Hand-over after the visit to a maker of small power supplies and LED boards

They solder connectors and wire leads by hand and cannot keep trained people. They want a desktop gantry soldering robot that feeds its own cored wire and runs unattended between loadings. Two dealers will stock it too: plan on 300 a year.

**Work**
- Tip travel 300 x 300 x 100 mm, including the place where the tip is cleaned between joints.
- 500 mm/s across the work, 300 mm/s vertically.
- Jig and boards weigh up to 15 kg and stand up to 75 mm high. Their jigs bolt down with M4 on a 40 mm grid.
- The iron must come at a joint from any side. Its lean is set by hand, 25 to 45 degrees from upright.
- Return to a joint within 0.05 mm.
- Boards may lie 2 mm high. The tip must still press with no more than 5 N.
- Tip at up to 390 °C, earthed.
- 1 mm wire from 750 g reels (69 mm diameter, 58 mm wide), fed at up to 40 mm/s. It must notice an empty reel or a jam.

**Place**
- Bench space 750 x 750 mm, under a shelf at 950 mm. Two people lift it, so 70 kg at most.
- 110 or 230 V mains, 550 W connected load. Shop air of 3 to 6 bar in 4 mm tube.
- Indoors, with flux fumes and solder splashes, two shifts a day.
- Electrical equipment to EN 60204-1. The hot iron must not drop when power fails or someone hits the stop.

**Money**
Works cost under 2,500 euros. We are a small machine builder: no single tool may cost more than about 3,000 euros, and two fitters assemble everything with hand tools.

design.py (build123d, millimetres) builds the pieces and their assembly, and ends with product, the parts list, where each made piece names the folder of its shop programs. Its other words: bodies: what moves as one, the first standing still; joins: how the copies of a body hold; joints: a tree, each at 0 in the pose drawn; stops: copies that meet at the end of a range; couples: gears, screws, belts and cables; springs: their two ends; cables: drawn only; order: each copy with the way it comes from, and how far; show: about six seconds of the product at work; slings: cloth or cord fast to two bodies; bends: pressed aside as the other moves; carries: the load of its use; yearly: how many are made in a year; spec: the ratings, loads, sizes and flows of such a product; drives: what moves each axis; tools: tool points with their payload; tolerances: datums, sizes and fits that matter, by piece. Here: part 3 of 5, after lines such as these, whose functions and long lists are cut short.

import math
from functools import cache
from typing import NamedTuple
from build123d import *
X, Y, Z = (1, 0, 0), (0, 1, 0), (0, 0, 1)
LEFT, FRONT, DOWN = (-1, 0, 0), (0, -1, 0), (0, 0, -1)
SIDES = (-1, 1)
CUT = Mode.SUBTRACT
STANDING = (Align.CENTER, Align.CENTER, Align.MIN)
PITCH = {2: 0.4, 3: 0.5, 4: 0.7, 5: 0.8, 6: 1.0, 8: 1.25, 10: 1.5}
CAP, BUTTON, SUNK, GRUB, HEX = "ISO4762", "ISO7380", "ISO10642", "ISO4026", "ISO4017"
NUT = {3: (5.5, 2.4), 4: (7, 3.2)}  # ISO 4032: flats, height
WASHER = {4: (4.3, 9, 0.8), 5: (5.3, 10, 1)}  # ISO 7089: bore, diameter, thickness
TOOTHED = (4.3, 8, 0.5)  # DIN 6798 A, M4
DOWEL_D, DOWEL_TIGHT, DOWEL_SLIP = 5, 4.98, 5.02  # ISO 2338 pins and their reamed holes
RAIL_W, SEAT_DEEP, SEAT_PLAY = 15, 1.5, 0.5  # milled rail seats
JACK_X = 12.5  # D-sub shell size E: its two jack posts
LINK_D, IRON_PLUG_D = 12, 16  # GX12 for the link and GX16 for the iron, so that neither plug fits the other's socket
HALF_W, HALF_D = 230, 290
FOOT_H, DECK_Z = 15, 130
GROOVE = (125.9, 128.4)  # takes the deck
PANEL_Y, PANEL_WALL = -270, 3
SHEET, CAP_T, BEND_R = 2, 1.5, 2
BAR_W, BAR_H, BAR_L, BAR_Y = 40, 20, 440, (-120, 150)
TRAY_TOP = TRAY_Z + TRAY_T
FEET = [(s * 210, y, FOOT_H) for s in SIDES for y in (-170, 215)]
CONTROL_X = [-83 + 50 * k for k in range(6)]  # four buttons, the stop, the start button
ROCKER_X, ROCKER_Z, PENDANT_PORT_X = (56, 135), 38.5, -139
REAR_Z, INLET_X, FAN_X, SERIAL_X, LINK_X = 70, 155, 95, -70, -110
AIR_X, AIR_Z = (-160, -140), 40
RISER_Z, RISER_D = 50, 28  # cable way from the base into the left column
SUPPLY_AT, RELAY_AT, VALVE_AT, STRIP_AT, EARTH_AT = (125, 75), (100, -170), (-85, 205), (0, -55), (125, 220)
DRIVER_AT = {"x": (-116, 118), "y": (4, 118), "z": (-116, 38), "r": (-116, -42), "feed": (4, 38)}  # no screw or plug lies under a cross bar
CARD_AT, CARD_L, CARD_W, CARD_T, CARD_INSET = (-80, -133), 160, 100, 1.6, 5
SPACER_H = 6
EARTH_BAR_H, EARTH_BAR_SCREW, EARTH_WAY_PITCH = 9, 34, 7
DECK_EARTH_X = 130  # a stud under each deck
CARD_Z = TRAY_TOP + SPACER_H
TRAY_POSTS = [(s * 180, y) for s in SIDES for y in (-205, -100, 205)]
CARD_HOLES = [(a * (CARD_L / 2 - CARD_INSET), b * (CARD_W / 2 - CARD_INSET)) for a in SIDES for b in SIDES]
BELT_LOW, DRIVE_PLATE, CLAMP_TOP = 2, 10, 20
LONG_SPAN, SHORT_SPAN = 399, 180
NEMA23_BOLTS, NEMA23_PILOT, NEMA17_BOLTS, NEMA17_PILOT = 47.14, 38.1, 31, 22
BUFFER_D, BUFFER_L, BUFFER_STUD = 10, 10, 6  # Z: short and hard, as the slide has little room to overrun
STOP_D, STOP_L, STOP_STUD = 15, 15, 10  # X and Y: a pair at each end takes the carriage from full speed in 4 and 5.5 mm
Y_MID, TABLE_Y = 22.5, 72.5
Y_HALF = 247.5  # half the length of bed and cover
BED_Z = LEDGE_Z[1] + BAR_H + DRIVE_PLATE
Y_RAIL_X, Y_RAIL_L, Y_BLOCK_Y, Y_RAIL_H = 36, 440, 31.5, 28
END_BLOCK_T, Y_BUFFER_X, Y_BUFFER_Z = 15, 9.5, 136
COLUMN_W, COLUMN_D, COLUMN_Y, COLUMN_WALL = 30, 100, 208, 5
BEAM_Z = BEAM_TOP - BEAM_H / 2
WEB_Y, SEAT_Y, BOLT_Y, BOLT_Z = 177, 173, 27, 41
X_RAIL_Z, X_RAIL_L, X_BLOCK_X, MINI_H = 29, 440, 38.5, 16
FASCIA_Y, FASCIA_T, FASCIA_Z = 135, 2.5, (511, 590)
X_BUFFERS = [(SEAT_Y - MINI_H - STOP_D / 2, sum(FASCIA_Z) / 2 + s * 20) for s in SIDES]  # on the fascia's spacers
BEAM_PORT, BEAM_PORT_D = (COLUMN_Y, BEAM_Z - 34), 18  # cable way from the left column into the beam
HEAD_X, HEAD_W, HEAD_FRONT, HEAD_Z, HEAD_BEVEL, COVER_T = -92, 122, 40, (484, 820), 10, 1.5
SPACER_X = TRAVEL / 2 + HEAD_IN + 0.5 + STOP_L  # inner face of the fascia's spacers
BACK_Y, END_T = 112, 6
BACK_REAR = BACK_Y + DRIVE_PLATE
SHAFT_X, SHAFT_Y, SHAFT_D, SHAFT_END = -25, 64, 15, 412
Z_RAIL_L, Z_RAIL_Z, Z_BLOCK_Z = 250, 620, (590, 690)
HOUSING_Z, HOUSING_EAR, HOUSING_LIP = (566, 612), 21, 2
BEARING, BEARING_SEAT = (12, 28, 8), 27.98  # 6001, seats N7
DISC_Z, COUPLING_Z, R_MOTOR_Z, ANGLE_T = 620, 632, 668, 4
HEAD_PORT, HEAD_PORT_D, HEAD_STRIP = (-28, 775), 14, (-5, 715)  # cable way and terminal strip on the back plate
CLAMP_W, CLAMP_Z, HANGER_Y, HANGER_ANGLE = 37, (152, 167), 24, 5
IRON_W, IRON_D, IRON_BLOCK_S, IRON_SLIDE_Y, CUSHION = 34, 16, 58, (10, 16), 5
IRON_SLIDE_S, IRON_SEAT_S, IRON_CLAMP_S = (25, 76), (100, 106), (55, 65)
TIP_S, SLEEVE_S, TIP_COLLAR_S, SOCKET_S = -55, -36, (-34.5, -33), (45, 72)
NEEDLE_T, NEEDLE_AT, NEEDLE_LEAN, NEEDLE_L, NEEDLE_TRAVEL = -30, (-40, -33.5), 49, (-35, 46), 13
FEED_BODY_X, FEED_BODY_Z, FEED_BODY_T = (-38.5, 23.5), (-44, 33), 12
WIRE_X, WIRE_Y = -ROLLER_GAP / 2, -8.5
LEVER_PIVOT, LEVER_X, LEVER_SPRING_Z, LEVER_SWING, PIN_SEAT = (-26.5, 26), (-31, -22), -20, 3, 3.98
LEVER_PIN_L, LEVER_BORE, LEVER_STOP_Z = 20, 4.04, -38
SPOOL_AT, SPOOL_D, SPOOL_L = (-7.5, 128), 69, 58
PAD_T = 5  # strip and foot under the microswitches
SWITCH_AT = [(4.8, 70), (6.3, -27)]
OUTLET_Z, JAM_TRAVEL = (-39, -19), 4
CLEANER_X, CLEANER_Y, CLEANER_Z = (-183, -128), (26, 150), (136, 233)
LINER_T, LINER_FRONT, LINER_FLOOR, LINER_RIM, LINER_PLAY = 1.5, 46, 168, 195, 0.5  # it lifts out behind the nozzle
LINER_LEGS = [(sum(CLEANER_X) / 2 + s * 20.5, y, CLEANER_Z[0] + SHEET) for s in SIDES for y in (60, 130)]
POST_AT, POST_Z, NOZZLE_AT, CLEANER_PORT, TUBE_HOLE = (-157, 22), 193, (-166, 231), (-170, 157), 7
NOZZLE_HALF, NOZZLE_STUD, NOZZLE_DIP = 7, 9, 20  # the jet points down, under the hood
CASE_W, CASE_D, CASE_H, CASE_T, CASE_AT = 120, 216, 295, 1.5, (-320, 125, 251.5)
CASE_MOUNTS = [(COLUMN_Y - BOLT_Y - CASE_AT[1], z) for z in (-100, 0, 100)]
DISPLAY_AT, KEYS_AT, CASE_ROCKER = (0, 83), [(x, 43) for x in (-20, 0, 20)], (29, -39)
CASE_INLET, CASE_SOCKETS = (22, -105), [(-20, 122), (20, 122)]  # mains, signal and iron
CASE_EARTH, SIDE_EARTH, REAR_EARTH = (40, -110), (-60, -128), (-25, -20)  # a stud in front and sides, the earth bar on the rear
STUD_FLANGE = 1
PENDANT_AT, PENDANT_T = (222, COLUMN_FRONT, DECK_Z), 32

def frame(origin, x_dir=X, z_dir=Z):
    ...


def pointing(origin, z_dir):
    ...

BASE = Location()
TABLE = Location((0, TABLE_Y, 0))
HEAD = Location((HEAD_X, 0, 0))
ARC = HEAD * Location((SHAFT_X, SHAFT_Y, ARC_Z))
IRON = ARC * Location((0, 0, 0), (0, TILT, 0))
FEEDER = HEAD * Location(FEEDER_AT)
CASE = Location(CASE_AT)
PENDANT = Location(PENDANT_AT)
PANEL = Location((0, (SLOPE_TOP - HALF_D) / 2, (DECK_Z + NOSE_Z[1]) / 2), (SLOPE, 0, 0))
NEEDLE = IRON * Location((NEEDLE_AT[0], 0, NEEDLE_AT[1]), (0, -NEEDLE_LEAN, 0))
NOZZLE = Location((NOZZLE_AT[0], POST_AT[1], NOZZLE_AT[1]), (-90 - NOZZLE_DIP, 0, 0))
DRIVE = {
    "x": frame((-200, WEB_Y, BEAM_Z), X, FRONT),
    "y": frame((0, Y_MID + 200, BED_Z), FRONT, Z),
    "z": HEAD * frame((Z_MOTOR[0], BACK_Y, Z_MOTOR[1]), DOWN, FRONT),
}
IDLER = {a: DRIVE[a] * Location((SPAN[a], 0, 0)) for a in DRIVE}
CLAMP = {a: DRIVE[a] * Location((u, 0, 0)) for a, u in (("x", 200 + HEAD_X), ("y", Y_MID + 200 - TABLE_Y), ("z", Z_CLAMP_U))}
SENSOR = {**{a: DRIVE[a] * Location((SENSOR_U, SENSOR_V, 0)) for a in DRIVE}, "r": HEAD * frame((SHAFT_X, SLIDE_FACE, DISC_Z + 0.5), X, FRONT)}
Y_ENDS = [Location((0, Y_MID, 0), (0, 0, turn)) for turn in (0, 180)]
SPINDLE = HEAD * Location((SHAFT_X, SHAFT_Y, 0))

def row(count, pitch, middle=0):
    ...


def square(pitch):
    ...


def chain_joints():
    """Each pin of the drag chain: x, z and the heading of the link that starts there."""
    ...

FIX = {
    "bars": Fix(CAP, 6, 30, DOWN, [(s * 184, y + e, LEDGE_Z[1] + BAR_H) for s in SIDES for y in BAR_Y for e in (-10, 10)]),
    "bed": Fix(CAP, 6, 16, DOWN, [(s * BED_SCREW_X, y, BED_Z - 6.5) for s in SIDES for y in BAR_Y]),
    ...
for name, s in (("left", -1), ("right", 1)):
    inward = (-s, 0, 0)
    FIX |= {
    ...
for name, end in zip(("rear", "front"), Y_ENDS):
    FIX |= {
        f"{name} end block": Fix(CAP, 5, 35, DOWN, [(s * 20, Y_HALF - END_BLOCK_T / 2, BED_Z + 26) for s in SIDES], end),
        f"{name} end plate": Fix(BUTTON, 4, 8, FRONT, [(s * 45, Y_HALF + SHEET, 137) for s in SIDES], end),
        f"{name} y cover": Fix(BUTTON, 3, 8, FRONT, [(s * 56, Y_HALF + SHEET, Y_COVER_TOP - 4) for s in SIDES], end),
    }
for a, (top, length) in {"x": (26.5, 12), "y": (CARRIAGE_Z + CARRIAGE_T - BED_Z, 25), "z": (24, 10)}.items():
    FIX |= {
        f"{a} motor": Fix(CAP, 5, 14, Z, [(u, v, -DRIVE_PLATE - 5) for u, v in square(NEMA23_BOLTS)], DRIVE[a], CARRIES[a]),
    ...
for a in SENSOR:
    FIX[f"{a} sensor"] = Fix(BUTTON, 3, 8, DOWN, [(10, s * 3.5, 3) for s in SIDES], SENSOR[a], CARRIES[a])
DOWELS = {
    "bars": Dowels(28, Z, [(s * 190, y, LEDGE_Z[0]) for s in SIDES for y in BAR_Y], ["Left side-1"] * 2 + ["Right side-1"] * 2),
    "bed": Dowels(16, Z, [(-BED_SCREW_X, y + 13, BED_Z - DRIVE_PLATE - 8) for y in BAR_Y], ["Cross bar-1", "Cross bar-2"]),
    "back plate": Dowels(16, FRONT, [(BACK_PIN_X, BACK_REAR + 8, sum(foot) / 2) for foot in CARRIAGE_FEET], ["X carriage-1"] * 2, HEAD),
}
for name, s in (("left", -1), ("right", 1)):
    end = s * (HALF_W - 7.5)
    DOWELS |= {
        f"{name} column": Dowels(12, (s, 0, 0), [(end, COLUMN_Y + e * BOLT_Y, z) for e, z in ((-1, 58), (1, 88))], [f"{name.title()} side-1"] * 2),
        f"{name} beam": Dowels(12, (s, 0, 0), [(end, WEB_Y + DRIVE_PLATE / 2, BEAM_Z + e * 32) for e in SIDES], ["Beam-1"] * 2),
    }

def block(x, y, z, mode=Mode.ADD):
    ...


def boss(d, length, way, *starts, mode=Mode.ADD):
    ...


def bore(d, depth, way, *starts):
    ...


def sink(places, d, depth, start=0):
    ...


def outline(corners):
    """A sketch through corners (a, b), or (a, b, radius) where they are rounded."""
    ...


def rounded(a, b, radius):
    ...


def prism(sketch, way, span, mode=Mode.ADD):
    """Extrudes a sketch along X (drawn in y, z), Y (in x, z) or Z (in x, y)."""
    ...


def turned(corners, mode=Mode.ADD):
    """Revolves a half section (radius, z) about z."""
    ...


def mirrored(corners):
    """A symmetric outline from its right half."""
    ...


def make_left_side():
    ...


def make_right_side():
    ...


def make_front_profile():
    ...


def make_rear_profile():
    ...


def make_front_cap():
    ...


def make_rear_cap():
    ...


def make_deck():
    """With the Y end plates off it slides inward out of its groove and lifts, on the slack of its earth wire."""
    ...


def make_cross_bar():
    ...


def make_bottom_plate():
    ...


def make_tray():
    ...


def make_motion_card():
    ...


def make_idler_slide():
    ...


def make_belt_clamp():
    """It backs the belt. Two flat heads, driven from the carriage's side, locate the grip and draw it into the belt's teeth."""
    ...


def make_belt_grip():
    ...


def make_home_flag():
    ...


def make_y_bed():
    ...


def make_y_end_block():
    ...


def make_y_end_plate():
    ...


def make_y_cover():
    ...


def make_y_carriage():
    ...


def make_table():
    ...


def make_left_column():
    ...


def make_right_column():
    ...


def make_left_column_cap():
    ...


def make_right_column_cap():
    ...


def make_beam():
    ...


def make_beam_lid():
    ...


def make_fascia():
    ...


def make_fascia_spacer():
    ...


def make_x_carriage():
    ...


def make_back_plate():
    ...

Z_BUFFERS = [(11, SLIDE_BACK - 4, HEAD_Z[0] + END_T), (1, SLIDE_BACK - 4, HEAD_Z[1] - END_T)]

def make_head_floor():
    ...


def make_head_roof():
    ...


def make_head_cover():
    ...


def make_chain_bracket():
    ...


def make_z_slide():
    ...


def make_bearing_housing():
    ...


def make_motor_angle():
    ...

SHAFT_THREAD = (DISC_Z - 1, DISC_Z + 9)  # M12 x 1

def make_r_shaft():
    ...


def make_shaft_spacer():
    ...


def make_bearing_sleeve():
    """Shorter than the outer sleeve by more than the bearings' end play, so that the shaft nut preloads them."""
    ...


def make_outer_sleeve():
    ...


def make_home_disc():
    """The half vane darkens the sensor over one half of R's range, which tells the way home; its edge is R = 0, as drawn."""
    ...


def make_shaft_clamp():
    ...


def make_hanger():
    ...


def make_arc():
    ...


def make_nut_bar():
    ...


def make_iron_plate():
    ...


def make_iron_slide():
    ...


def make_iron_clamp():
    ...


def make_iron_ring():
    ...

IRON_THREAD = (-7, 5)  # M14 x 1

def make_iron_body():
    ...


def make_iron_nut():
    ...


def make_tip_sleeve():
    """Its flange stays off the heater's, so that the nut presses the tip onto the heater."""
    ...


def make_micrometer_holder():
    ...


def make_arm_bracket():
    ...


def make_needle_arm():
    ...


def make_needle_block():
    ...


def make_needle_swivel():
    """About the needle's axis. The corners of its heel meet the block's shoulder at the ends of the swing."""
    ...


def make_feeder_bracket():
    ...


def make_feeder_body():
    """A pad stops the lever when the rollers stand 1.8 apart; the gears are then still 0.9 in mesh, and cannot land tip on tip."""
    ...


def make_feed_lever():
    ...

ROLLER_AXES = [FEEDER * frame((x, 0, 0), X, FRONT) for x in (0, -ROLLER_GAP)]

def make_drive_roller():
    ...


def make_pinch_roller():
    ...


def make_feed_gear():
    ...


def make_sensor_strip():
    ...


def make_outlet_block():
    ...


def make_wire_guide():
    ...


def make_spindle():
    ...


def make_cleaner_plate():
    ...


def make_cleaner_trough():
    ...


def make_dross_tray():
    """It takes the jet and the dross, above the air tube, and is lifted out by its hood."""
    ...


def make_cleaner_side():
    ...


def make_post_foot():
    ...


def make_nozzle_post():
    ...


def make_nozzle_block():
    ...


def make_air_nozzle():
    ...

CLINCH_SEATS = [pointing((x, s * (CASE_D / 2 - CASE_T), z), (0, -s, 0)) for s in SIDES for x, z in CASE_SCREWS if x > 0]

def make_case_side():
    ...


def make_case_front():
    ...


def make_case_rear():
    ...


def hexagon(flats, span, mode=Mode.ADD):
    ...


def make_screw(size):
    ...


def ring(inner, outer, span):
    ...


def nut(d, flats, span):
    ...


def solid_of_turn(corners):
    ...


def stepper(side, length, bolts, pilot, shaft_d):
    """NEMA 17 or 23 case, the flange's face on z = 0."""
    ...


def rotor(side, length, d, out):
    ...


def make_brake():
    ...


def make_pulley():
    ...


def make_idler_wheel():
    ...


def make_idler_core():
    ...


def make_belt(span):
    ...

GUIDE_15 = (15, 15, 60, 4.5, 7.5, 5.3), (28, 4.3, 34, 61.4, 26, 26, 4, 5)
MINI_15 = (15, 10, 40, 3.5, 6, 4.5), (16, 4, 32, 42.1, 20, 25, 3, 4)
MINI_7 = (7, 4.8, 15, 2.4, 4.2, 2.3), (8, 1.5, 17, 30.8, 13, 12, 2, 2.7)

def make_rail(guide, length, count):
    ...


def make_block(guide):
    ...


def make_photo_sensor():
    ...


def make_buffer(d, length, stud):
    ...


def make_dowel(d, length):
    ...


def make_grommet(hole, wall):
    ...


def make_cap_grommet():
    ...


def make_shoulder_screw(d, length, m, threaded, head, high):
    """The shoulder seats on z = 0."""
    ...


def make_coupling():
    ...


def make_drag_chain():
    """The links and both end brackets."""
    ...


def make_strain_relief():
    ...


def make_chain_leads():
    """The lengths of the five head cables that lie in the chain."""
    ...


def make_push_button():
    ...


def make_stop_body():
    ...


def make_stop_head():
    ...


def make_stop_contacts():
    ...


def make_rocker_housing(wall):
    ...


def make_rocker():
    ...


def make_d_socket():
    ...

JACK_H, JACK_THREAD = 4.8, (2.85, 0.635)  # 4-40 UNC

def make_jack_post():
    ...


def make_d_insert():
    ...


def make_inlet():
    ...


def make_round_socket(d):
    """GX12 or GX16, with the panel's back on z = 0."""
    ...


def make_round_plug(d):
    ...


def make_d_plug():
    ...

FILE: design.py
def make_plug_screw():
    r = JACK_THREAD[0] / 2
    return solid_of_turn([(0, 2.5), (r, 2.5), (r, 22), (2.8, 22), (2.8, 36, 1), (0, 36)])


def make_bulkhead():
    return solid_of_turn([(2, -14), (6, -14), (6, 0), (8, 0), (8, 4), (5, 4), (5, 10), (2, 10), (2, 2), (1.5, 2), (1.5, -5), (2, -5)])


def make_fan():
    with BuildPart() as fan:
        prism(rounded((-30, 30), (-30, 30), 4), Z, (0, 25))
        bore(57, 25, Z, (0, 0, 0))
        bore(4.3, 25, Z, *[(a, b, 0) for a, b in square(50)])
        boss(31, 23, Z, (0, 0, 0))
        with PolarLocations(22, 3):
            Box(15, 3, 3, align=STANDING)
        with Locations((0, 0, 14)), PolarLocations(21, 7):
            Box(13.5, 18, 1, rotation=(50, 0, 0))
    return fan.part


def make_supply():
    with BuildPart() as supply:
        block((-57.5, 57.5), (-90.5, 107.5), (0, 30))
        block((-57.5, 57.5), (-107.5, -90.5), (0, 6))
        block((-43, 43), (-105, -92), (6, 18))
        bore(60, 2, DOWN, (0, 55, 30))
        with Locations((0, -35, 30)), GridLocations(9, 1, 10, 1):
            Box(4, 70, 2, mode=CUT)
        bore(4, 4, Z, *[(a * 25, b * 75, 0) for a in SIDES for b in SIDES])
    return supply.part


def flanged_box(half, wide, high):
    block((-half - 3.5, half + 3.5), (-wide / 2, wide / 2), (0, 3))
    block((5 - half, half - 5), (-wide / 2, wide / 2), (3, high))
    bore(3.4, 3, Z, (-half, 0, 0), (half, 0, 0))


def make_driver():
    with BuildPart() as driver:
        flanged_box(56, 75.5, 34)
        block((-51, 51), (-38, -24), (17, 34), CUT)
        with Locations((0, -31, 17)), GridLocations(7.6, 1, 12, 1):
            Cylinder(1.6, 3, mode=CUT)
    return driver.part


def make_relay():
    with BuildPart() as relay:
        flanged_box(30, 33, 34)
    return relay.part


def make_valve():
    with BuildPart() as valve:
        flanged_box(20, 22, 26)
        boss(10, 10, Y, (-10, 11, 14), (10, 11, 14))
        bore(2.5, 14, FRONT, (-10, 14, 14), (10, 14, 14))
        bore(2.5, 22.5, X, (-11.25, 1.25, 14))  # the seat that the solenoid shuts
        bore(4, 8, FRONT, (-10, 21, 14), (10, 21, 14))
        block((-11, 11), (-41, -11), (2, 26))
    return valve.part


def make_terminal_strip():
    with BuildPart() as strip:
        flanged_box(44, 22, 15)
        with Locations((0, 0, 15)), GridLocations(9.5, 1, 8, 1):
            Box(8, 22, 8, mode=CUT)
    return strip.part


def make_earth_bar():
    """Eight ways across it, each with a screw of its own."""
    ways = row(8, EARTH_WAY_PITCH)
    with BuildPart() as bar:
        block((-EARTH_BAR_SCREW - 5, EARTH_BAR_SCREW + 5), (-4, 4), (0, EARTH_BAR_H))
        bore(4, 8, Y, *[(x, -4, EARTH_BAR_H / 2) for x in ways])
        boss(5.5, 2.5, Z, *[(x, 0, EARTH_BAR_H) for x in ways])
        bore(4.3, EARTH_BAR_H, Z, *[(s * EARTH_BAR_SCREW, 0, 0) for s in SIDES])
    return bar.part


def make_tray_leg():
    with BuildPart() as leg:
        hexagon(5.5, (0, LINER_FLOOR - LINER_LEGS[0][2]))
        boss(3, 8, DOWN, (0, 0, 0))
    return leg.part


def make_weld_stud():
    return solid_of_turn([(0, 0), (2.75, 0), (2.75, STUD_FLANGE), (2, STUD_FLANGE), (2, 10), (0, 10)])


def make_ring_terminal():
    with BuildPart() as lug:
        boss(8, 1, Z, (0, 0, 0))
        block((-2, 2), (0, 8), (0, 1))
        block((-2, 2), (6, 14), (0, 4))
        bore(4.3, 1, Z, (0, 0, 0))
    return lug.part


def make_microswitch():
    """Its holes lie along z, the lever toward -x, its broad side on y = 0."""
    with BuildPart() as switch:
        block((-7.3, 2.9), (-6.4, 0), (-9.9, 9.9))
        for z in (-8, 0.8, 8):
            block((2.9, 8), (-4.8, -1.6), (z - 0.25, z + 0.25))
        bore(2.35, 6.4, FRONT, (0, 0, -4.75), (0, 0, 4.75))
    return switch.part


LEVER_ROOT, WIRE_PRESS = (-7.3, -9), 5.8  # the leaf's hinge, and the degrees by which 1 mm wire holds it in


def make_switch_lever():
    """Its nose stands 12.2 from the switch's holes when free, trips at 11 and may go on to 10.2."""
    with BuildPart() as lever:
        prism(outline([LEVER_ROOT, (-7.9, -9), (-9.3, 8.3), (-12.2, 8.6), (-12.2, 9), (-10, 11.2), (-9.8, 11), (-11.85, 8.9), (-9.05, 8.55), (-7.6, -8.7), (-7.3, -8.7)]), Y, (-5, -1.6))
    return lever.part


def make_push_in(bulkhead):
    with BuildPart() as fitting:
        hexagon(12 if bulkhead else 11, (0, 6))
        bore(8, 6, Z, (0, 0, 0))
        turned([(2, -14), (5, -14), (5, 0), (4.5, 0), (4.5, 12), (2, 12), (2, 4), (1.25, 4), (1.25, -6), (2, -6)] if bulkhead else [(2.5, 0), (4.5, 0), (4.5, 12), (2, 12), (2, 5.5), (2.5, 5.5)])
        add(make_collet(), mode=CUT)
    return fitting.part


def make_collet():
    return solid_of_turn([(2, 8), (3.6, 8), (3.6, 9.5), (3, 9.5), (3, 13.5), (5, 13.5), (5, 15.5), (2, 15.5)])


THROTTLE = NOZZLE * Location((0, 0, -NOZZLE_HALF), (180, 0, 0))
THROTTLE_PORT = THROTTLE * Location((0, 0, 12), (0, 0, -40)) * Rotation(0, 50, 0) * Location((0, 0, 3))
THROTTLE_KNOB = THROTTLE * Location((0, 0, 7), (0, 0, 150)) * Rotation(0, 90, 0)


def make_throttle():
    port = THROTTLE.inverse() * THROTTLE_PORT
    with BuildPart() as throttle:
        turned([(0, -4), (2.5, -4), (2.5, 0), (5, 0), (5, 17), (0, 17)])
        with Locations(port * Location((0, 0, -4))):
            Cylinder(5, 16, align=STANDING)
        sink([port], 4, 8, -12)
        sink([port], 2.2, 7.5, -4)
        bore(2.2, 16.5, Z, (0, 0, -4))
        add([port * make_collet(), THROTTLE.inverse() * THROTTLE_KNOB * make_throttle_knob()], mode=CUT)
    return throttle.part


def make_throttle_knob():
    return solid_of_turn([(0, 1.5), (2.5, 1.5), (2.5, 3), (2, 3), (2, 9), (4, 9), (4, 12), (1.5, 12), (1.5, 14), (3.5, 14), (3.5, 19), (0, 19)])


TIP_SHANK, SENSOR_S = (2.75, -15), -44


def make_tip():
    """Its iron-clad shank is the core of the heater's coil, and the heat arises there."""
    (front, back), (shank, end) = TIP_COLLAR_S, TIP_SHANK
    return solid_of_turn([(0, TIP_S), (0.8, TIP_S), (2.7, -46), (4, -44.5), (4, front), (4.6, front), (4.6, back), (shank, back), (shank, end), (0.8, end), (0.8, SENSOR_S), (0, SENSOR_S)])


def make_heater():
    """The coil lies round the tip's shank, the sprung thermocouple bottoms behind its point, and the earthed tube bears on its collar."""
    nose, coil, floor, plug = TIP_COLLAR_S[1], TIP_SHANK[0] + 0.05, TIP_SHANK[1] + 0.5, SOCKET_S[0]
    return solid_of_turn([(0, SENSOR_S), (0.75, SENSOR_S), (0.75, floor), (coil, floor), (coil, nose), (4.6, nose), (4.6, -8.5), (6, -8.5), (6, IRON_THREAD[0]), (4, IRON_THREAD[0]), (4, plug), (3, plug), (3, plug + 8), (0, plug + 8)])


def make_heater_socket():
    mouth, back = SOCKET_S
    return solid_of_turn([(3.5, mouth), (4.2, mouth), (4.2, back), (0, back), (0, mouth + 8), (3, mouth + 8), (3, mouth + 0.5)])


def make_cord_grip():
    return solid_of_turn([(2.5, 110), (5, 110), (5, 116), (7, 116), (7, 119), (4, 122), (2.5, 122)])


def make_micrometer():
    end = 61 + NEEDLE_TRAVEL
    with BuildPart() as head:
        turned([(2.55, 40), (4, 40), (4, 54), (5, 54), (5, 66), (6, 70), (6, 85), (3, 86), (3, 87), (4, 87), (4, 91), (0, 91), (0, end), (3.5, end), (3.5, 58), (2.55, 58)])
        with Locations((0, 0, 71.5)), PolarLocations(6, 25):  # the thimble's ticks
            Box(0.4, 0.2, 3, mode=CUT)
        with Locations(*[(0, -5, s) for s in row(7, 1, 62)]):  # the sleeve's
            Box(2.5, 0.6, 0.2, mode=CUT)
    return head.part


def make_micrometer_spindle():
    collar = 58 + NEEDLE_TRAVEL / 2
    return solid_of_turn([(1.5, 23), (2.5, 23), (2.5, collar), (3.45, collar), (3.45, collar + 3), (0, collar + 3), (0, 31), (1.5, 31)])


def make_needle():
    point, top = NEEDLE_L
    return solid_of_turn([(0.6, point), (0.95, point), (0.95, -19), (2.5, -16), (2.5, top - 8), (3, top - 8), (3, top), (2, top), (2, top - 7), (0.6, top - 7)])


def make_spool():
    r = SPOOL_D / 2
    with BuildPart() as spool:
        turned([(5.2, 0), (r, 0), (r, 2.5), (15, 2.5), (15, SPOOL_L - 2.5), (r, SPOOL_L - 2.5), (r, SPOOL_L), (13, SPOOL_L), (13, SPOOL_L - 8), (9, SPOOL_L - 8), (9, SPOOL_L), (5.2, SPOOL_L)])
        with Locations((0, 0, SPOOL_L - 8)), PolarLocations(11, 4):  # ribs between hub and drum
            Box(5, 1.2, 7.5, align=STANDING)
    return spool.part


def make_lead_clip():
    with BuildPart() as clip:
        block((0, 1.5), (-8, 4), (-4, 4))
        boss(8, 8, Z, (4, -11, -4))
        block((0, 3), (-11, -7), (-4, 4))
        bore(5, 8, Z, (4, -11, -4))
        bore(3.2, 1.5, X, (0, 0, 0))
    return clip.part


def make_slot_nut():
    with BuildPart() as slider:
        block((-5, 5), (-5, 5), (-6, -2))
        bore(4, 4, Z, (0, 0, -6))
    return slider.part


def make_generator():
    wall = CASE_T - CASE_W / 2
    with BuildPart() as unit:
        block((wall, wall + 6), (-86, -26), (-110, 110))
        block((wall + 6, wall + 70), (-92, 70), (-110, 110))
        with Locations((wall + 70, -11, 0)), GridLocations(1, 12, 1, 12):
            Box(40, 7, 220, mode=CUT)
        bore(4, 6, X, *[(wall, -y, z) for y, z in CASE_MOUNTS])
    return unit.part


def make_display():
    with BuildPart() as display:
        block((-35, 35), (0, 10), (-22, 22))
        block((-27.5, 27.5), (-1.2, 0), (-16, 16))
    return display.part


def make_key():
    return solid_of_turn([(0, -12), (6.9, -12), (6.9, -7), (7.4, -SHEET), (6.9, -SHEET), (6.9, 0), (7.6, 0), (7.6, 1), (6.5, 2.5), (0, 3)])


PENDANT_KEYS = [  # x, z, width, height, corner
    *[(x, z, 13, 10, 2) for x in row(4, 16) for z in row(4, 12.5, 52.5)],
    *[(x, z, 13, 13, 5) for x in row(4, 16) for z in row(3, 15, 99)],
    *[(x, 129, w, 11, 2) for x, w in ((-24, 14), (0, 21), (24, 14))],
]


def make_pendant():
    with BuildPart() as case:
        prism(outline(mirrored([(44, 0, 7), (44, 104, 50), (61, 130, 30), (60, 211, 6), (25, 216, 80)])), Y, (-PENDANT_T, 0))
        fillet(case.faces().sort_by(Axis.Y)[0].edges(), 4)
        prism(rounded((-36.5, 36.5), (146, 199), 1), Y, (-PENDANT_T, 2 - PENDANT_T), CUT)
        prism(rounded((-34, 34), (25, 138), 4), Y, (-PENDANT_T, 1 - PENDANT_T), CUT)
        add(make_pendant_keys(), mode=CUT)
    return case.part


def make_pendant_screen():
    with BuildPart() as screen:
        prism(rounded((-36.4, 36.4), (146.1, 198.9), 1), Y, (1 - PENDANT_T, 2 - PENDANT_T))
    return screen.part


def make_pendant_handle():
    with BuildPart() as handle:
        prism(outline(mirrored([(34, 208), (31, 233, 7)])), Y, (-22, -10))
        prism(outline(mirrored([(26, 200), (24, 227, 3)])), Y, (-22, -10), CUT)
        add(make_pendant(), mode=CUT)
    return handle.part


def make_pendant_keys():
    """A silicone mat whose keys stand through the case."""
    with BuildPart() as keys:
        block((-32, 32), (2 - PENDANT_T, 3 - PENDANT_T), (27, 136))
        for x, z, w, h, corner in PENDANT_KEYS:
            prism(rounded((x - w / 2, x + w / 2), (z - h / 2, z + h / 2), corner), Y, (-0.5 - PENDANT_T, 2 - PENDANT_T))
    return keys.part


def spring(outer, wire, length):
    return ring(outer - 2 * wire, outer, (0, length))

# The iron's weight and the spring press the tip with 3 to 3.5 N along the iron. The rollers pinch with 15 to 20 N and push about as hard; the outlet gives at 4.5 N and trips at 6.5.
CUSHION_SPRING = dict(wire=0.4, outer=5.6, active_coils=16, free_length=27, fitted_length=IRON_SEAT_S[0] - IRON_SLIDE_S[1])
LEVER_SPRING = dict(wire=0.6, outer=4, active_coils=8, free_length=12.5, fitted_length=10.5)
JAM_SPRING = dict(wire=0.5, outer=6.4, active_coils=5, free_length=20, fitted_length=JAM_TRAVEL + 8)


def make_cushion_spring():
    return spring(*[CUSHION_SPRING[k] for k in ("outer", "wire", "fitted_length")])


def make_lever_spring():
    return spring(*[LEVER_SPRING[k] for k in ("outer", "wire", "fitted_length")])


def make_jam_spring():
    return spring(*[JAM_SPRING[k] for k in ("outer", "wire", "fitted_length")])


# Places


def at(place, x=0, y=0, z=0):
    return place * Location((x, y, z))


def point(place, x=0, y=0, z=0):
    return [round(c, 3) for c in at(place, x, y, z).position]


def heading(place, way):
    return [round(b - a, 6) for a, b in zip(place.position, at(place, *way).position)]


def screws(size):
    return [place * make_screw(size) for fix in FIX.values() if fix.size == size for place in fix.places()]


def nuts(d, *more):
    flats, high = NUT[d]
    return many([at(place, z=-fix.grip - high) for fix in FIX.values() if fix.grip and fix.d == d for place in fix.places()] + [*more], nut(d, flats, (0, high)))


def dowels(length):
    return many([place for pins in DOWELS.values() if pins.length == length for place in pins.places()], make_dowel(DOWEL_D, length))


def many(places, piece):
    return [place * piece for place in places]


def on_front(x):
    return frame((x, PANEL_Y, ROCKER_Z), X, FRONT)


def on_rear(x, z=REAR_Z):
    return frame((x, HALF_D, z), LEFT, Y)


def on_tray(xy):
    return Location((*xy, TRAY_TOP))


def on_case_front(x, z, x_dir=X):
    return CASE * frame((x, -CASE_D / 2 - SHEET, z), x_dir, FRONT)


PANEL_STUD = CASE * frame((CASE_EARTH[0], -CASE_D / 2, CASE_EARTH[1]), LEFT, Y)
SIDE_STUDS = [CASE * frame((s * (CASE_W / 2 - CASE_T), *SIDE_EARTH), (0, 0, s), (-s, 0, 0)) for s in (1, -1)]
DECK_STUDS = [end * frame((DECK_EARTH_X, 0, GROOVE[0]), LEFT, DOWN) for end in Y_ENDS]
STUDS, LUG_Z = [PANEL_STUD, *SIDE_STUDS, *DECK_STUDS], STUD_FLANGE + NUT[4][1]  # each terminal lies between two nuts; the aluminium stud's take 0.6 N m
EARTH_BARS = [on_tray(EARTH_AT), CASE * frame((REAR_EARTH[0], CASE_D / 2, REAR_EARTH[1]), Z, FRONT)]
VALVE = on_tray(VALVE_AT) * Location((0, 0, 0), (0, 0, 90))


def on_case_rear(x, z):
    return CASE * frame((x, CASE_D / 2 + SHEET, z), LEFT, Y)


MOTOR = {a: at(DRIVE[a], z=-DRIVE_PLATE) for a in DRIVE}
R_MOTOR = SPINDLE * frame((0, 0, R_MOTOR_Z), X, DOWN)
FEED_MOTOR = FEEDER * frame((0, FEED_BODY_T, 0), X, FRONT)
X_RAILS = [frame((0, SEAT_Y, BEAM_Z + s * X_RAIL_Z), X, FRONT) for s in SIDES]
Y_RAILS = [frame((s * Y_RAIL_X, Y_MID, BED_Z - SEAT_DEEP), Y, Z) for s in SIDES]
Z_RAIL = HEAD * frame((SHAFT_X, BACK_Y + SEAT_DEEP, Z_RAIL_Z), Z, FRONT)
IRON_RAIL = IRON * frame((0, HANGER_Y, IRON_BLOCK_S), Z, FRONT)
BUTTONS = [at(PANEL, x) for x in CONTROL_X if x != CONTROL_X[4]]
STOP = at(PANEL, CONTROL_X[4])
PORTS = [on_front(PENDANT_PORT_X), on_rear(SERIAL_X)]
SOCKET_WALLS = (PANEL_WALL, SHEET, SHEET)
SOCKETS = [at(p, z=-wall) for p, wall in zip([on_rear(LINK_X)] + [on_case_rear(*p) for p in CASE_SOCKETS], SOCKET_WALLS)]
EARTHS = [  # ring terminals, their tails along y
    *[at(stud, z=LUG_Z) for stud in STUDS],
    *[at(frame(FIX[f"{name} earth"].at[0], x_dir, out), z=-1) for name, x_dir, out in (("front", DOWN, Y), ("rear", Z, FRONT), ("side", Y, LEFT))],
]
STRIPS = [on_tray(STRIP_AT), HEAD * frame((HEAD_STRIP[0], BACK_REAR, HEAD_STRIP[1]), X, Y)]
CARRIAGE_BUFFERS = [
    *[end * pointing((s * Y_BUFFER_X, Y_HALF - END_BLOCK_T, Y_BUFFER_Z), FRONT) for end in Y_ENDS for s in SIDES],
    *[pointing((s * SPACER_X, y, z), (-s, 0, 0)) for s in SIDES for y, z in X_BUFFERS],
]
SPOOL = FEEDER * frame((SPOOL_AT[0], 0, SPOOL_AT[1]), X, FRONT)
SPOOL_FOOT = at(SPOOL, z=2.2 - FEED_BODY_T)
OUTLET = at(FEEDER, WIRE_X, WIRE_Y)
TUBE_FITTING = OUTLET * pointing((0, 0, OUTLET_Z[0]), DOWN)
AIR_FITTING = pointing((CLEANER_PORT[0], CLEANER_Y[0], CLEANER_PORT[1]), FRONT)
SWITCHES = [at(FEEDER, x, -PAD_T, z) for x, z in SWITCH_AT]
PRESSED = at(Location((LEVER_ROOT[0], 0, LEVER_ROOT[1]), (0, WIRE_PRESS, 0)), -LEVER_ROOT[0], 0, -LEVER_ROOT[1])
CUSHION_SEAT = at(IRON, 0, sum(IRON_SLIDE_Y) / 2, IRON_SLIDE_S[1])
LEVER_SEAT = FEEDER * pointing((FEED_BODY_X[0] + 2, 9, LEVER_SPRING_Z), X)
JAM_SEAT = at(OUTLET, z=OUTLET_Z[1] - 8)
HALF_TURN = Location((0, 0, 0), (0, 0, 180))

if __name__ == "__main__":
    assembly = Compound(children=[
        BASE * make_left_side(),  # Left side-1
        BASE * make_right_side(),  # Right side-1
        BASE * make_front_profile(),  # Front profile-1
        BASE * make_rear_profile(),  # Rear profile-1
        *many([Location((-2 * HALF_W - CAP_T, 0, 0)), BASE], make_front_cap()),  # Front cap
        *many([Location((-2 * HALF_W - CAP_T, 0, 0)), BASE], make_rear_cap()),  # Rear cap
        *many(Y_ENDS, make_deck()),  # Deck
        *many([Location((0, y, 0)) for y in BAR_Y], make_cross_bar()),  # Cross bar
        BASE * make_bottom_plate(),  # Bottom plate-1
        BASE * make_tray(),  # Tray-1
        *many([Location(p) for p in FEET], solid_of_turn([(0, -FOOT_H), (13, -FOOT_H, 2), (15, 0), (4, 0), (4, 10), (0, 10)])),  # Foot
        *many([Location((*p, FOOT_H + SHEET)) for p in TRAY_POSTS], ring(4.3, 8, (0, SPACER_H))),  # Tray spacer
        *nuts(3),  # Nut M3
        *nuts(4, *[at(stud, z=z) for stud in STUDS for z in (STUD_FLANGE, LUG_Z + 1)]),  # Nut M4
        *many([at(on_tray(CARD_AT), *p) for p in CARD_HOLES], ring(3.2, 6, (0, SPACER_H))),  # Card spacer
        Location((*CARD_AT, CARD_Z)) * make_motion_card(),  # Motion card-1
        on_tray(SUPPLY_AT) * make_supply(),  # Power supply-1
        *many([on_tray(p) for p in DRIVER_AT.values()], make_driver()),  # Stepper driver
        on_tray(RELAY_AT) * make_relay(),  # Stop relay-1
        VALVE * make_valve(),  # Air valve-1
        *many(STRIPS, make_terminal_strip()),  # Terminal strip
        *many(EARTHS, make_ring_terminal()),  # Earth terminal
        *many(EARTH_BARS, make_earth_bar()),  # Earth bar
        *many([at(head, z=-TOOTHED[2]) for name in ("earth", "case earth") for head in FIX[name].places()], ring(*TOOTHED[:2], (0, TOOTHED[2]))),  # Toothed washer
        PANEL_STUD * make_weld_stud(),  # Earth stud-1
        *many(SIDE_STUDS + DECK_STUDS, make_weld_stud()),  # Side stud
        *many(BUTTONS, make_push_button()),  # Push button
        *many(BUTTONS, nut(19, 22, (-PANEL_WALL - 3, -PANEL_WALL))),  # Button nut
        STOP * make_stop_body(),  # Stop body-1
        STOP * make_stop_head(),  # Stop head-1
        STOP * ring(22, 29, (-PANEL_WALL - 6, -PANEL_WALL)),  # Stop nut-1
        STOP * make_stop_contacts(),  # Stop contacts-1
        on_front(ROCKER_X[0]) * make_rocker_housing(PANEL_WALL),  # Feed switch-1
        on_front(ROCKER_X[0]) * make_rocker(),  # Feed rocker-1
        on_front(ROCKER_X[1]) * make_rocker_housing(PANEL_WALL),  # Mains switch-1
        on_front(ROCKER_X[1]) * make_rocker(),  # Mains rocker-1
        *many(PORTS, make_d_socket()),  # Serial socket
        *many(PORTS, make_d_insert()),  # Socket insert
        *many([at(port, s * JACK_X, 0, 1) for port in PORTS for s in SIDES], make_jack_post()),  # Jack post
        *many([on_rear(INLET_X), on_case_rear(*CASE_INLET)], make_inlet()),  # Mains inlet
        *many(SOCKETS[:2], make_round_socket(LINK_D)),  # Round socket
        *many([at(p, z=wall) for p, wall in zip(SOCKETS[:2], SOCKET_WALLS)], nut(LINK_D, 14, (0, 2))),  # Socket nut
        *many(SOCKETS[:2], make_round_plug(LINK_D)),  # Round plug
        SOCKETS[2] * make_round_socket(IRON_PLUG_D),  # Iron socket-1
        at(SOCKETS[2], z=SHEET) * nut(IRON_PLUG_D, 19, (0, 2)),  # Iron socket nut-1
        SOCKETS[2] * make_round_plug(IRON_PLUG_D),  # Iron plug-1
        PORTS[1] * make_d_plug(),  # Serial plug-1
        *many([at(PORTS[1], s * JACK_X) for s in SIDES], make_plug_screw()),  # Plug screw
        *many([on_rear(x, AIR_Z) for x in AIR_X], make_bulkhead()),  # Air bulkhead
        *many([at(on_rear(x, AIR_Z), z=-PANEL_WALL) for x in AIR_X], nut(12, 14, (-4, 0))),  # Bulkhead nut
        frame((FAN_X, HALF_D - PANEL_WALL, REAR_Z), X, FRONT) * make_fan(),  # Fan-1
        BASE * make_y_bed(),  # Y bed-1
        *many(Y_RAILS, make_rail(GUIDE_15, Y_RAIL_L, 8)),  # Y rail
        *many([at(r, TABLE_Y - Y_MID + e * Y_BLOCK_Y) for r in Y_RAILS for e in SIDES], make_block(GUIDE_15)),  # Y block
        *many(Y_ENDS, make_y_end_block()),  # Y end block
        *many(Y_ENDS, make_y_end_plate()),  # Y end plate
        BASE * make_y_cover(),  # Y cover-1
        TABLE * make_y_carriage(),  # Y carriage-1
        TABLE * make_table(),  # Table-1
        *many([MOTOR["x"], MOTOR["y"]], stepper(56.4, 56, NEMA23_BOLTS, NEMA23_PILOT, 8)),  # Axis motor
        *many([MOTOR["x"], MOTOR["y"]], rotor(56.4, 56, 8, 21)),  # Axis rotor
        MOTOR["z"] * stepper(56.4, 56, NEMA23_BOLTS, NEMA23_PILOT, 8),  # Z motor-1
        MOTOR["z"] * rotor(56.4, 56, 8, 21),  # Z rotor-1
        MOTOR["z"] * make_brake(),  # Z brake-1
        *many(DRIVE.values(), make_pulley()),  # Pulley
        *many(IDLER.values(), make_idler_wheel()),  # Idler wheel
        *many(IDLER.values(), make_idler_core()),  # Idler core
        *many(IDLER.values(), make_idler_slide()),  # Idler slide
        *many([DRIVE["x"], DRIVE["y"]], make_belt(LONG_SPAN)),  # Long belt
        DRIVE["z"] * make_belt(SHORT_SPAN),  # Short belt-1
        *many(CLAMP.values(), make_belt_clamp()),  # Belt clamp
        *many(CLAMP.values(), make_belt_grip()),  # Belt grip
        *many(CLAMP.values(), make_home_flag()),  # Home flag
        *many(SENSOR.values(), make_photo_sensor()),  # Home sensor
        *many([HEAD * pointing(p, way) for p, way in zip(Z_BUFFERS, (Z, DOWN))], make_buffer(BUFFER_D, BUFFER_L, BUFFER_STUD)),  # Buffer
        *many(CARRIAGE_BUFFERS, make_buffer(STOP_D, STOP_L, STOP_STUD)),  # Carriage buffer
        *dowels(12),  # Dowel 5x12
        *dowels(16),  # Dowel 5x16
        *dowels(28),  # Dowel 5x28
        BASE * make_left_column(),  # Left column-1
        pointing((-HALF_W, COLUMN_Y, RISER_Z), LEFT) * make_grommet(RISER_D, COLUMN_WALL),  # Column grommet-1
        pointing((-HALF_W, *BEAM_PORT), LEFT) * make_grommet(BEAM_PORT_D, COLUMN_WALL),  # Beam grommet-1
        BASE * make_cap_grommet(),  # Cap grommet-1
        BASE * make_right_column(),  # Right column-1
        BASE * make_left_column_cap(),  # Left column cap-1
        BASE * make_right_column_cap(),  # Right column cap-1
        BASE * make_beam(),  # Beam-1
        BASE * make_beam_lid(),  # Beam lid-1
        BASE * make_fascia(),  # Fascia-1
        *many([Location((0, 0, sum(FASCIA_Z)), (0, 180, 0)), BASE], make_fascia_spacer()),  # Fascia spacer
        *many(X_RAILS, make_rail(MINI_15, X_RAIL_L, 11)),  # X rail
        *many([at(r, HEAD_X + e * X_BLOCK_X) for r in X_RAILS for e in SIDES], make_block(MINI_15)),  # X block
        HEAD * make_x_carriage(),  # X carriage-1
        Location((0, COLUMN_Y, 0)) * make_drag_chain(),  # Drag chain-1
        Location((0, COLUMN_Y, 0)) * make_chain_leads(),  # Chain leads-1
        *many([Location((x, COLUMN_Y, z)) for x, z, _ in (chain_joints()[0], chain_joints()[-1])], make_strain_relief()),  # Strain relief
        HEAD * make_chain_bracket(),  # Chain bracket-1
        HEAD * make_back_plate(),  # Back plate-1
        HEAD * pointing((HEAD_PORT[0], BACK_Y, HEAD_PORT[1]), Y) * make_grommet(HEAD_PORT_D, DRIVE_PLATE),  # Head grommet-1
        HEAD * make_head_floor(),  # Head floor-1
        HEAD * make_head_roof(),  # Head roof-1
        HEAD * make_head_cover(),  # Head cover-1
        at(HEAD, HEAD_W / 2, BACK_Y + DRIVE_PLATE / 2, 496) * make_lead_clip(),  # Lead clip-1
        Z_RAIL * make_rail(MINI_15, Z_RAIL_L, 6),  # Z rail-1
        *many([at(Z_RAIL, z - Z_RAIL_Z) for z in Z_BLOCK_Z], make_block(MINI_15)),  # Z block
        HEAD * make_z_slide(),  # Z slide-1
        SPINDLE * make_bearing_housing(),  # Bearing housing-1
        *many([at(SPINDLE, z=z) for z in (HOUSING_Z[0], HOUSING_Z[1] - BEARING[2])], ring(17.6, BEARING[1], (0, BEARING[2]))),  # Bearing outer ring
        *many([at(SPINDLE, z=z) for z in (HOUSING_Z[0], HOUSING_Z[1] - BEARING[2])], ring(BEARING[0], 17.5, (0, BEARING[2]))),  # Bearing inner ring
        SPINDLE * make_r_shaft(),  # R shaft-1
        SPINDLE * make_bearing_sleeve(),  # Bearing sleeve-1
        SPINDLE * make_outer_sleeve(),  # Outer sleeve-1
        SPINDLE * make_shaft_spacer(),  # Shaft spacer-1
        SPINDLE * make_home_disc(),  # Home disc-1
        at(SPINDLE, z=DISC_Z + 1) * nut(12, 18, (0, 6)),  # Shaft nut-1
        at(SPINDLE, z=COUPLING_Z) * make_coupling(),  # Coupling-1
        SPINDLE * make_motor_angle(),  # Motor angle-1
        *many([R_MOTOR, FEED_MOTOR], stepper(42, 40, NEMA17_BOLTS, NEMA17_PILOT, 5)),  # Small motor
        *many([R_MOTOR, FEED_MOTOR], rotor(42, 40, 5, 24)),  # Small rotor
        ARC * make_shaft_clamp(),  # Shaft clamp-1
        ARC * make_hanger(),  # Hanger-1
        ARC * make_arc(),  # Arc-1
        ARC * make_nut_bar(),  # Nut bar-1
        IRON * make_iron_plate(),  # Iron plate-1
        IRON_RAIL * make_rail(MINI_7, 44, 3),  # Iron rail-1
        IRON_RAIL * make_block(MINI_7),  # Iron block-1
        IRON * make_iron_slide(),  # Iron slide-1
        CUSHION_SEAT * make_cushion_spring(),  # Cushion spring-1
        CUSHION_SEAT * make_shoulder_screw(4, IRON_SEAT_S[1] - IRON_SLIDE_S[1], 3, 7, 7, 3),  # Cushion rod-1
        *many([IRON, IRON * HALF_TURN], make_iron_clamp()),  # Iron clamp
        IRON * make_iron_ring(),  # Iron ring-1
        IRON * make_iron_body(),  # Iron body-1
        IRON * make_heater_socket(),  # Heater socket-1
        IRON * make_heater(),  # Heater-1
        IRON * make_tip(),  # Tip-1
        IRON * make_tip_sleeve(),  # Tip sleeve-1
        IRON * make_iron_nut(),  # Iron nut-1
        IRON * make_cord_grip(),  # Cord grip-1
        IRON * make_micrometer_holder(),  # Micrometer holder-1
        at(IRON, NEEDLE_T) * make_micrometer(),  # Micrometer-1
        at(IRON, NEEDLE_T) * make_micrometer_spindle(),  # Micrometer spindle-1
        IRON * make_arm_bracket(),  # Arm bracket-1
        at(IRON, NEEDLE_T) * make_needle_arm(),  # Needle arm-1
        IRON * make_needle_block(),  # Needle block-1
        NEEDLE * make_needle_swivel(),  # Needle swivel-1
        NEEDLE * make_needle(),  # Needle-1
        FEEDER * make_feeder_bracket(),  # Feeder bracket-1
        FEEDER * make_feeder_body(),  # Feeder body-1
        FEEDER * make_feed_lever(),  # Feed lever-1
        FEEDER * pointing((LEVER_PIVOT[0], 0, LEVER_PIVOT[1]), Y) * make_dowel(4, LEVER_PIN_L),  # Lever pin-1
        LEVER_SEAT * make_lever_spring(),  # Lever spring-1
        ROLLER_AXES[0] * make_drive_roller(),  # Drive roller-1
        ROLLER_AXES[1] * make_pinch_roller(),  # Pinch roller-1
        *many(ROLLER_AXES, make_feed_gear()),  # Feed gear
        at(ROLLER_AXES[1], z=0.3) * make_shoulder_screw(5, 12, 4, 8, 9, 4),  # Shoulder screw-1
        FEEDER * make_sensor_strip(),  # Sensor strip-1
        at(FIX["strip"].places()[0], z=-WASHER[4][2]) * ring(*WASHER[4][:2], (0, WASHER[4][2])),  # Washer M4-1
        at(FIX["wire post"].places()[0], z=-WASHER[5][2]) * ring(*WASHER[5][:2], (0, WASHER[5][2])),  # Washer M5-1
        FEEDER * make_outlet_block(),  # Outlet block-1
        OUTLET * make_wire_guide(),  # Wire guide-1
        JAM_SEAT * make_jam_spring(),  # Jam spring-1
        TUBE_FITTING * make_push_in(False),  # Tube fitting-1
        TUBE_FITTING * make_collet(),  # Tube collet-1
        *many(SWITCHES, make_microswitch()),  # Microswitch
        *many([SWITCHES[0] * PRESSED, SWITCHES[1]], make_switch_lever()),  # Switch lever
        SPOOL * make_spindle(),  # Spindle-1
        at(SPOOL, z=-FEED_BODY_T) * ring(10.5, 20, (0, 2)),  # Spool washer-1
        SPOOL_FOOT * make_spool(),  # Spool-1
        SPOOL_FOOT * ring(30, 62, (2.5, SPOOL_L - 2.5)),  # Solder-1
        at(SPOOL_FOOT, z=SPOOL_L + 0.3) * solid_of_turn([(2.3, 0), (8, 0), (8, 4), (4, 4), (4, 9.5), (2, 9.5), (2, 2), (2.3, 2)]),  # Spool nut-1
        BASE * make_cleaner_plate(),  # Cleaner plate-1
        *many([Location((x, y, DECK_Z)) for x, y, _ in FIX["cleaner plate"].at], make_slot_nut()),  # Slot nut
        BASE * make_cleaner_trough(),  # Cleaner trough-1
        *many([Location(p) for p in LINER_LEGS], make_tray_leg()),  # Tray leg
        BASE * make_dross_tray(),  # Dross tray-1
        *many([Location((x, 0, 0)) for x in (CLEANER_X[0], CLEANER_X[1] - SHEET)], make_cleaner_side()),  # Cleaner side
        pointing((CLEANER_PORT[0], CLEANER_Y[1], CLEANER_PORT[1]), FRONT) * make_grommet(TUBE_HOLE, SHEET),  # Tube grommet-1
        BASE * make_post_foot(),  # Post foot-1
        Location((*POST_AT, 0)) * make_nozzle_post(),  # Nozzle post-1
        BASE * make_nozzle_block(),  # Nozzle block-1
        at(NOZZLE, z=NOZZLE_HALF) * make_air_nozzle(),  # Air nozzle-1
        THROTTLE * make_throttle(),  # Throttle-1
        THROTTLE_PORT * make_collet(),  # Throttle collet-1
        THROTTLE_KNOB * make_throttle_knob(),  # Throttle knob-1
        AIR_FITTING * make_push_in(True),  # Air fitting-1
        AIR_FITTING * make_collet(),  # Air collet-1
        AIR_FITTING * nut(10, 13, (-SHEET - 3, -SHEET)),  # Air fitting nut-1
        *many([CASE, CASE * HALF_TURN], make_case_side()),  # Case side
        *many([side * seat for side in (CASE, CASE * HALF_TURN) for seat in CLINCH_SEATS], solid_of_turn([(1.5, -0.9), (2.1, -0.9), (2.1, 0), (3.15, 0), (3.15, 1.5), (1.5, 1.5)])),  # Clinch nut
        CASE * make_case_front(),  # Case front-1
        CASE * make_case_rear(),  # Case rear-1
        CASE * make_generator(),  # Heater generator-1
        at(CASE, DISPLAY_AT[0], -CASE_D / 2, DISPLAY_AT[1]) * make_display(),  # Display-1
        *many([on_case_front(*p) for p in KEYS_AT], make_key()),  # Key
        on_case_front(*CASE_ROCKER, Z) * make_rocker_housing(SHEET),  # Heater switch-1
        on_case_front(*CASE_ROCKER, Z) * make_rocker(),  # Heater rocker-1
        *many([at(CASE, a * 48, b * 92, -CASE_H / 2) for a in SIDES for b in SIDES], solid_of_turn([(0, -7), (5.5, -7), (7, 0), (0, 0)])),  # Case foot
        PENDANT * make_pendant(),  # Pendant-1
        PENDANT * make_pendant_handle(),  # Pendant handle-1
        PENDANT * make_pendant_screen(),  # Pendant screen-1
        PENDANT * make_pendant_keys(),  # Pendant keys-1
        *screws("ISO4762 M2x6"),  # Cap screw M2x6
        *screws("ISO4762 M2x10"),  # Cap screw M2x10
        *screws("ISO4762 M3x6"),  # Cap screw M3x6
        *screws("ISO4762 M3x8"),  # Cap screw M3x8
        *screws("ISO4762 M3x10"),  # Cap screw M3x10
        *screws("ISO4762 M3x12"),  # Cap screw M3x12
        *screws("ISO4762 M3x16"),  # Cap screw M3x16
        *screws("ISO4762 M3x25"),  # Cap screw M3x25
        *screws("ISO4762 M4x6"),  # Cap screw M4x6
        *screws("ISO4762 M4x8"),  # Cap screw M4x8
        *screws("ISO4762 M4x12"),  # Cap screw M4x12
        *screws("ISO4762 M4x16"),  # Cap screw M4x16
        *screws("ISO4762 M4x20"),  # Cap screw M4x20
        *screws("ISO4762 M4x30"),  # Cap screw M4x30
        *screws("ISO4762 M4x45"),  # Cap screw M4x45
        *screws("ISO4762 M5x5"),  # Cap screw M5x5
        *screws("ISO4762 M5x12"),  # Cap screw M5x12
        *screws("ISO4762 M5x14"),  # Cap screw M5x14
        *screws("ISO4762 M5x20"),  # Cap screw M5x20
        *screws("ISO4762 M5x35"),  # Cap screw M5x35
        *screws("ISO4762 M6x16"),  # Cap screw M6x16
        *screws("ISO4762 M6x30"),  # Cap screw M6x30
        *screws("ISO7380 M3x5"),  # Button screw M3x5
        *screws("ISO7380 M3x6"),  # Button screw M3x6
        *screws("ISO7380 M3x8"),  # Button screw M3x8
        *screws("ISO7380 M3x10"),  # Button screw M3x10
        *screws("ISO7380 M4x6"),  # Button screw M4x6
        *screws("ISO7380 M4x8"),  # Button screw M4x8
        *screws("ISO7380 M4x10"),  # Button screw M4x10
        *screws("ISO7380 M4x12"),  # Button screw M4x12
        *screws("ISO7380 M4x16"),  # Button screw M4x16
        *screws("ISO7380 M5x10"),  # Button screw M5x10
        *screws("ISO10642 M3x10"),  # Countersunk screw M3x10
        *screws("ISO10642 M4x12"),  # Countersunk screw M4x12
        *screws("ISO10642 M4x16"),  # Countersunk screw M4x16
        *screws("ISO10642 M4x35"),  # Countersunk screw M4x35
        *screws("ISO4026 M3x4"),  # Set screw M3x4
        *screws("ISO4026 M3x6"),  # Set screw M3x6
        *screws("ISO4026 M4x4"),  # Set screw M4x4
        *screws("ISO4026 M4x8"),  # Set screw M4x8
        *screws("ISO4017 M4x16"),  # Hexagon screw M4x16
    ])


# The product

SCREW_NAMES = {CAP: "Cap screw", BUTTON: "Button screw", SUNK: "Countersunk screw", GRUB: "Set screw", HEX: "Hexagon screw"}


def screw_name(fix):
    return f"{SCREW_NAMES[fix.kind]} M{fix.d}x{fix.length}"


def fixing(*names):
    """The copies of these sets of screws."""
    counts, copies = {}, {}
    for name, fix in FIX.items():
        first = counts.get(fix.size, 0)
        counts[fix.size] = first + len(fix.at)
        copies[name] = [f"{screw_name(fix)}-{first + k + 1}" for k in range(len(fix.at))]
    return [copy for name in names for copy in copies[name]]


def nuts_on(name):
    """The copies of the nuts that this set of screws ends in."""
    fix = FIX[name]
    before = sum(len(FIX[n].at) for n in list(FIX)[:list(FIX).index(name)] if FIX[n].grip and FIX[n].d == fix.d)
    return each(f"Nut M{fix.d}", len(fix.at) if fix.grip else 0, before + 1)


def pins_of(*names):
    """The copies of these sets of dowels."""
    counts, copies = {}, {}
    for name, pins in DOWELS.items():
        first = counts.get(pins.length, 0)
        counts[pins.length] = first + len(pins.at)
        copies[name] = each(f"Dowel {DOWEL_D}x{pins.length}", len(pins.at), first + 1)
    return [copy for name in names for copy in copies[name]]


def each(name, count, first=1):
    return [f"{name}-{k}" for k in range(first, first + count)]


def one(*names):
    return [name if name[-1].isdigit() else f"{name}-1" for name in names]

def made(material, finish, *names, **more):
    return {name: {"folder": name.lower().replace(" ", "_"), "material": material, "finish": finish, **more} for name in names}


def bought(name, material, finish, grams, *threads, **more):
    return {"bought": name, "material": material, "finish": finish, "grams": grams, **({"threads": list(threads)} if threads else {}), **more}


def male(d, start, end, pitch=None, xy=(0, 0)):
    return {"male": True, "d": d, "pitch": pitch or PITCH[d], "from": [*xy, start], "to": [*xy, end]}


def female(d, start, end, pitch=None, xy=(0, 0)):
    return {**male(d, start, end, pitch, xy), "male": False}


def guide(name, sold_as, sizes, rail_grams, block_grams):
    high, _, _, _, along, across, d, deep = sizes[1]
    holes = [female(d, high, high - deep, xy=(a * along / 2, b * across / 2)) for a in SIDES for b in SIDES]
    return {f"{name} rail": bought(sold_as, "bearing steel", "ground steel", rail_grams), f"{name} block": bought(sold_as, "bearing steel", "ground steel", block_grams, *holes)}


PROFILE, PLATE, SHEET_ALU, STEEL, STAINLESS = "aluminium 6063-T6", "aluminium 6061-T6", "aluminium 5052-H32", "mild steel S235", "stainless steel 304"
SILVER, GREY, BLACK = "#dcdcd8 paint", "#a9afb3 paint", "#1c1c1e paint"
ANODISED, STRAW = "#dcdcd8 anodised aluminium", "#c9b78a stainless steel"
AXIS_MOTOR = "NEMA stepper motor 23, 56 x 56, D shaft 8, 1.2 N m, 2.8 A"
BRAKE_MOTOR = "NEMA stepper motor 23, 56 x 56, D shaft 8, 1.2 N m, 2.8 A, with 24 V power-off brake 1 N m"
SMALL_MOTOR = "NEMA stepper motor 17, 42 x 40, D shaft 5, 0.42 N m, 1.5 A"
STOP_BUTTON = "low mushroom stop button for a 22 mm hole, latching, with yellow collar, 2 NC, 10 A"
PANEL_BUTTON = "stainless push button switch M19, flat, momentary, gold contacts, 24 V 1 A"
ROCKER = "lit rocker switch 32 x 25, cut-out 30.2 x 22.2, 2-pole, 16 A, 230 V, "
D_SUB = "D-sub panel socket, 9 pins"
ROUND_SOCKET = "circular panel socket GX12 with its nut, 4 pins, 5 A"
IRON_SOCKET = "circular panel socket GX16 with its nut, 5 pins, 5 A"
D_PLUG = "D-sub cable plug with hood and two thumbscrews 4-40 UNC, 9 pins"
CLEANER_UNION = "push-in bulkhead union for 4 mm tube, M10 x 1"
MICROMETER = "micrometer head 13 mm, 8 mm stem, non-rotating spindle tapped M3"
BULKHEAD = "push-in bulkhead union for 4 mm tube, M12"
IDLER_UNIT = "timing idler pulley HTD 3M, 20 teeth, 15 mm belt, on two 685 ball bearings"
MICROSWITCH = "small microswitch 20 x 10 with a bent leaf lever, gold contacts, 24 V 0.1 A"
THROTTLE_UNIT = "push-in elbow with flow control, M5, for 4 mm tube"
PENDANT_UNIT = "teach pendant with 3.5 inch screen and keypad, RS232"

pieces = {
    **made(PROFILE, SILVER, "Left side", "Right side", "Front profile", "Rear profile", "Left column", "Right column", "Beam", "Fascia"),
    **made(PROFILE, "aluminium", "Motor angle"),
    **made(PROFILE, GREY, "Y cover"),
    **made(SHEET_ALU, SILVER, "Front cap", "Rear cap", "Beam lid"),
    **made(SHEET_ALU, ANODISED, "Left column cap", "Right column cap", "Cleaner plate"),
    **made(SHEET_ALU, "#b4b5b7 paint", "Head cover", "Y end plate"),
    **made(SHEET_ALU, "#1c1c1e anodised aluminium", "Case front", "Case rear"),
    **made("steel DC01", GREY, "Deck", "Bottom plate"),
    **made("steel DC01", SILVER, "Case side"),
    **made("steel DC01", BLACK, "Cleaner trough", "Cleaner side"),
    **made("steel DC01", "blackened steel", "Dross tray"),
    **made("galvanised steel DX51D", "zinc steel", "Tray"),
    **made(STEEL, "blackened steel", "Cross bar", "Y bed"),
    **made(STEEL, "zinc steel", "Nut bar"),
    **made(STAINLESS, "stainless steel", "Home flag", "Home disc", "Chain bracket", "Feeder bracket"),
    **made(PLATE, "aluminium", "Idler slide", "Belt clamp", "Belt grip", "Y end block", "Y carriage", "Fascia spacer", "X carriage", "Back plate", "Z slide", "Bearing housing", "Feed lever", "Post foot", "Nozzle block", "Needle block", "Needle swivel", "Arm bracket", "Iron ring"),
    **made(PLATE, ANODISED, "Table", "Head floor", "Head roof", "Shaft clamp", "Hanger", "Arc", "Iron plate", "Iron slide", "Iron clamp", "Micrometer holder", "Feeder body", "Sensor strip", "Outlet block"),
    **made("steel C45", "chrome", "R shaft", threads=[male(12, *SHAFT_THREAD, 1)]),
    **made("steel C45", "nickel", "Drive roller", "Pinch roller"),
    **made("stainless steel 303", "stainless steel", "Shaft spacer", "Bearing sleeve", "Outer sleeve", "Nozzle post"),
    **made("stainless steel 303", "stainless steel", "Spindle", threads=[male(4, SPOOL_L + 2.5 - FEED_BODY_T, SPOOL_L + 14.5 - FEED_BODY_T)]),
    **made("stainless steel 303", "stainless steel", "Needle arm", threads=[male(3, 19, 29)]),
    **made("stainless steel 303", "stainless steel", "Iron body", threads=[male(14, *IRON_THREAD, 1), female(10, 108, 116)]),
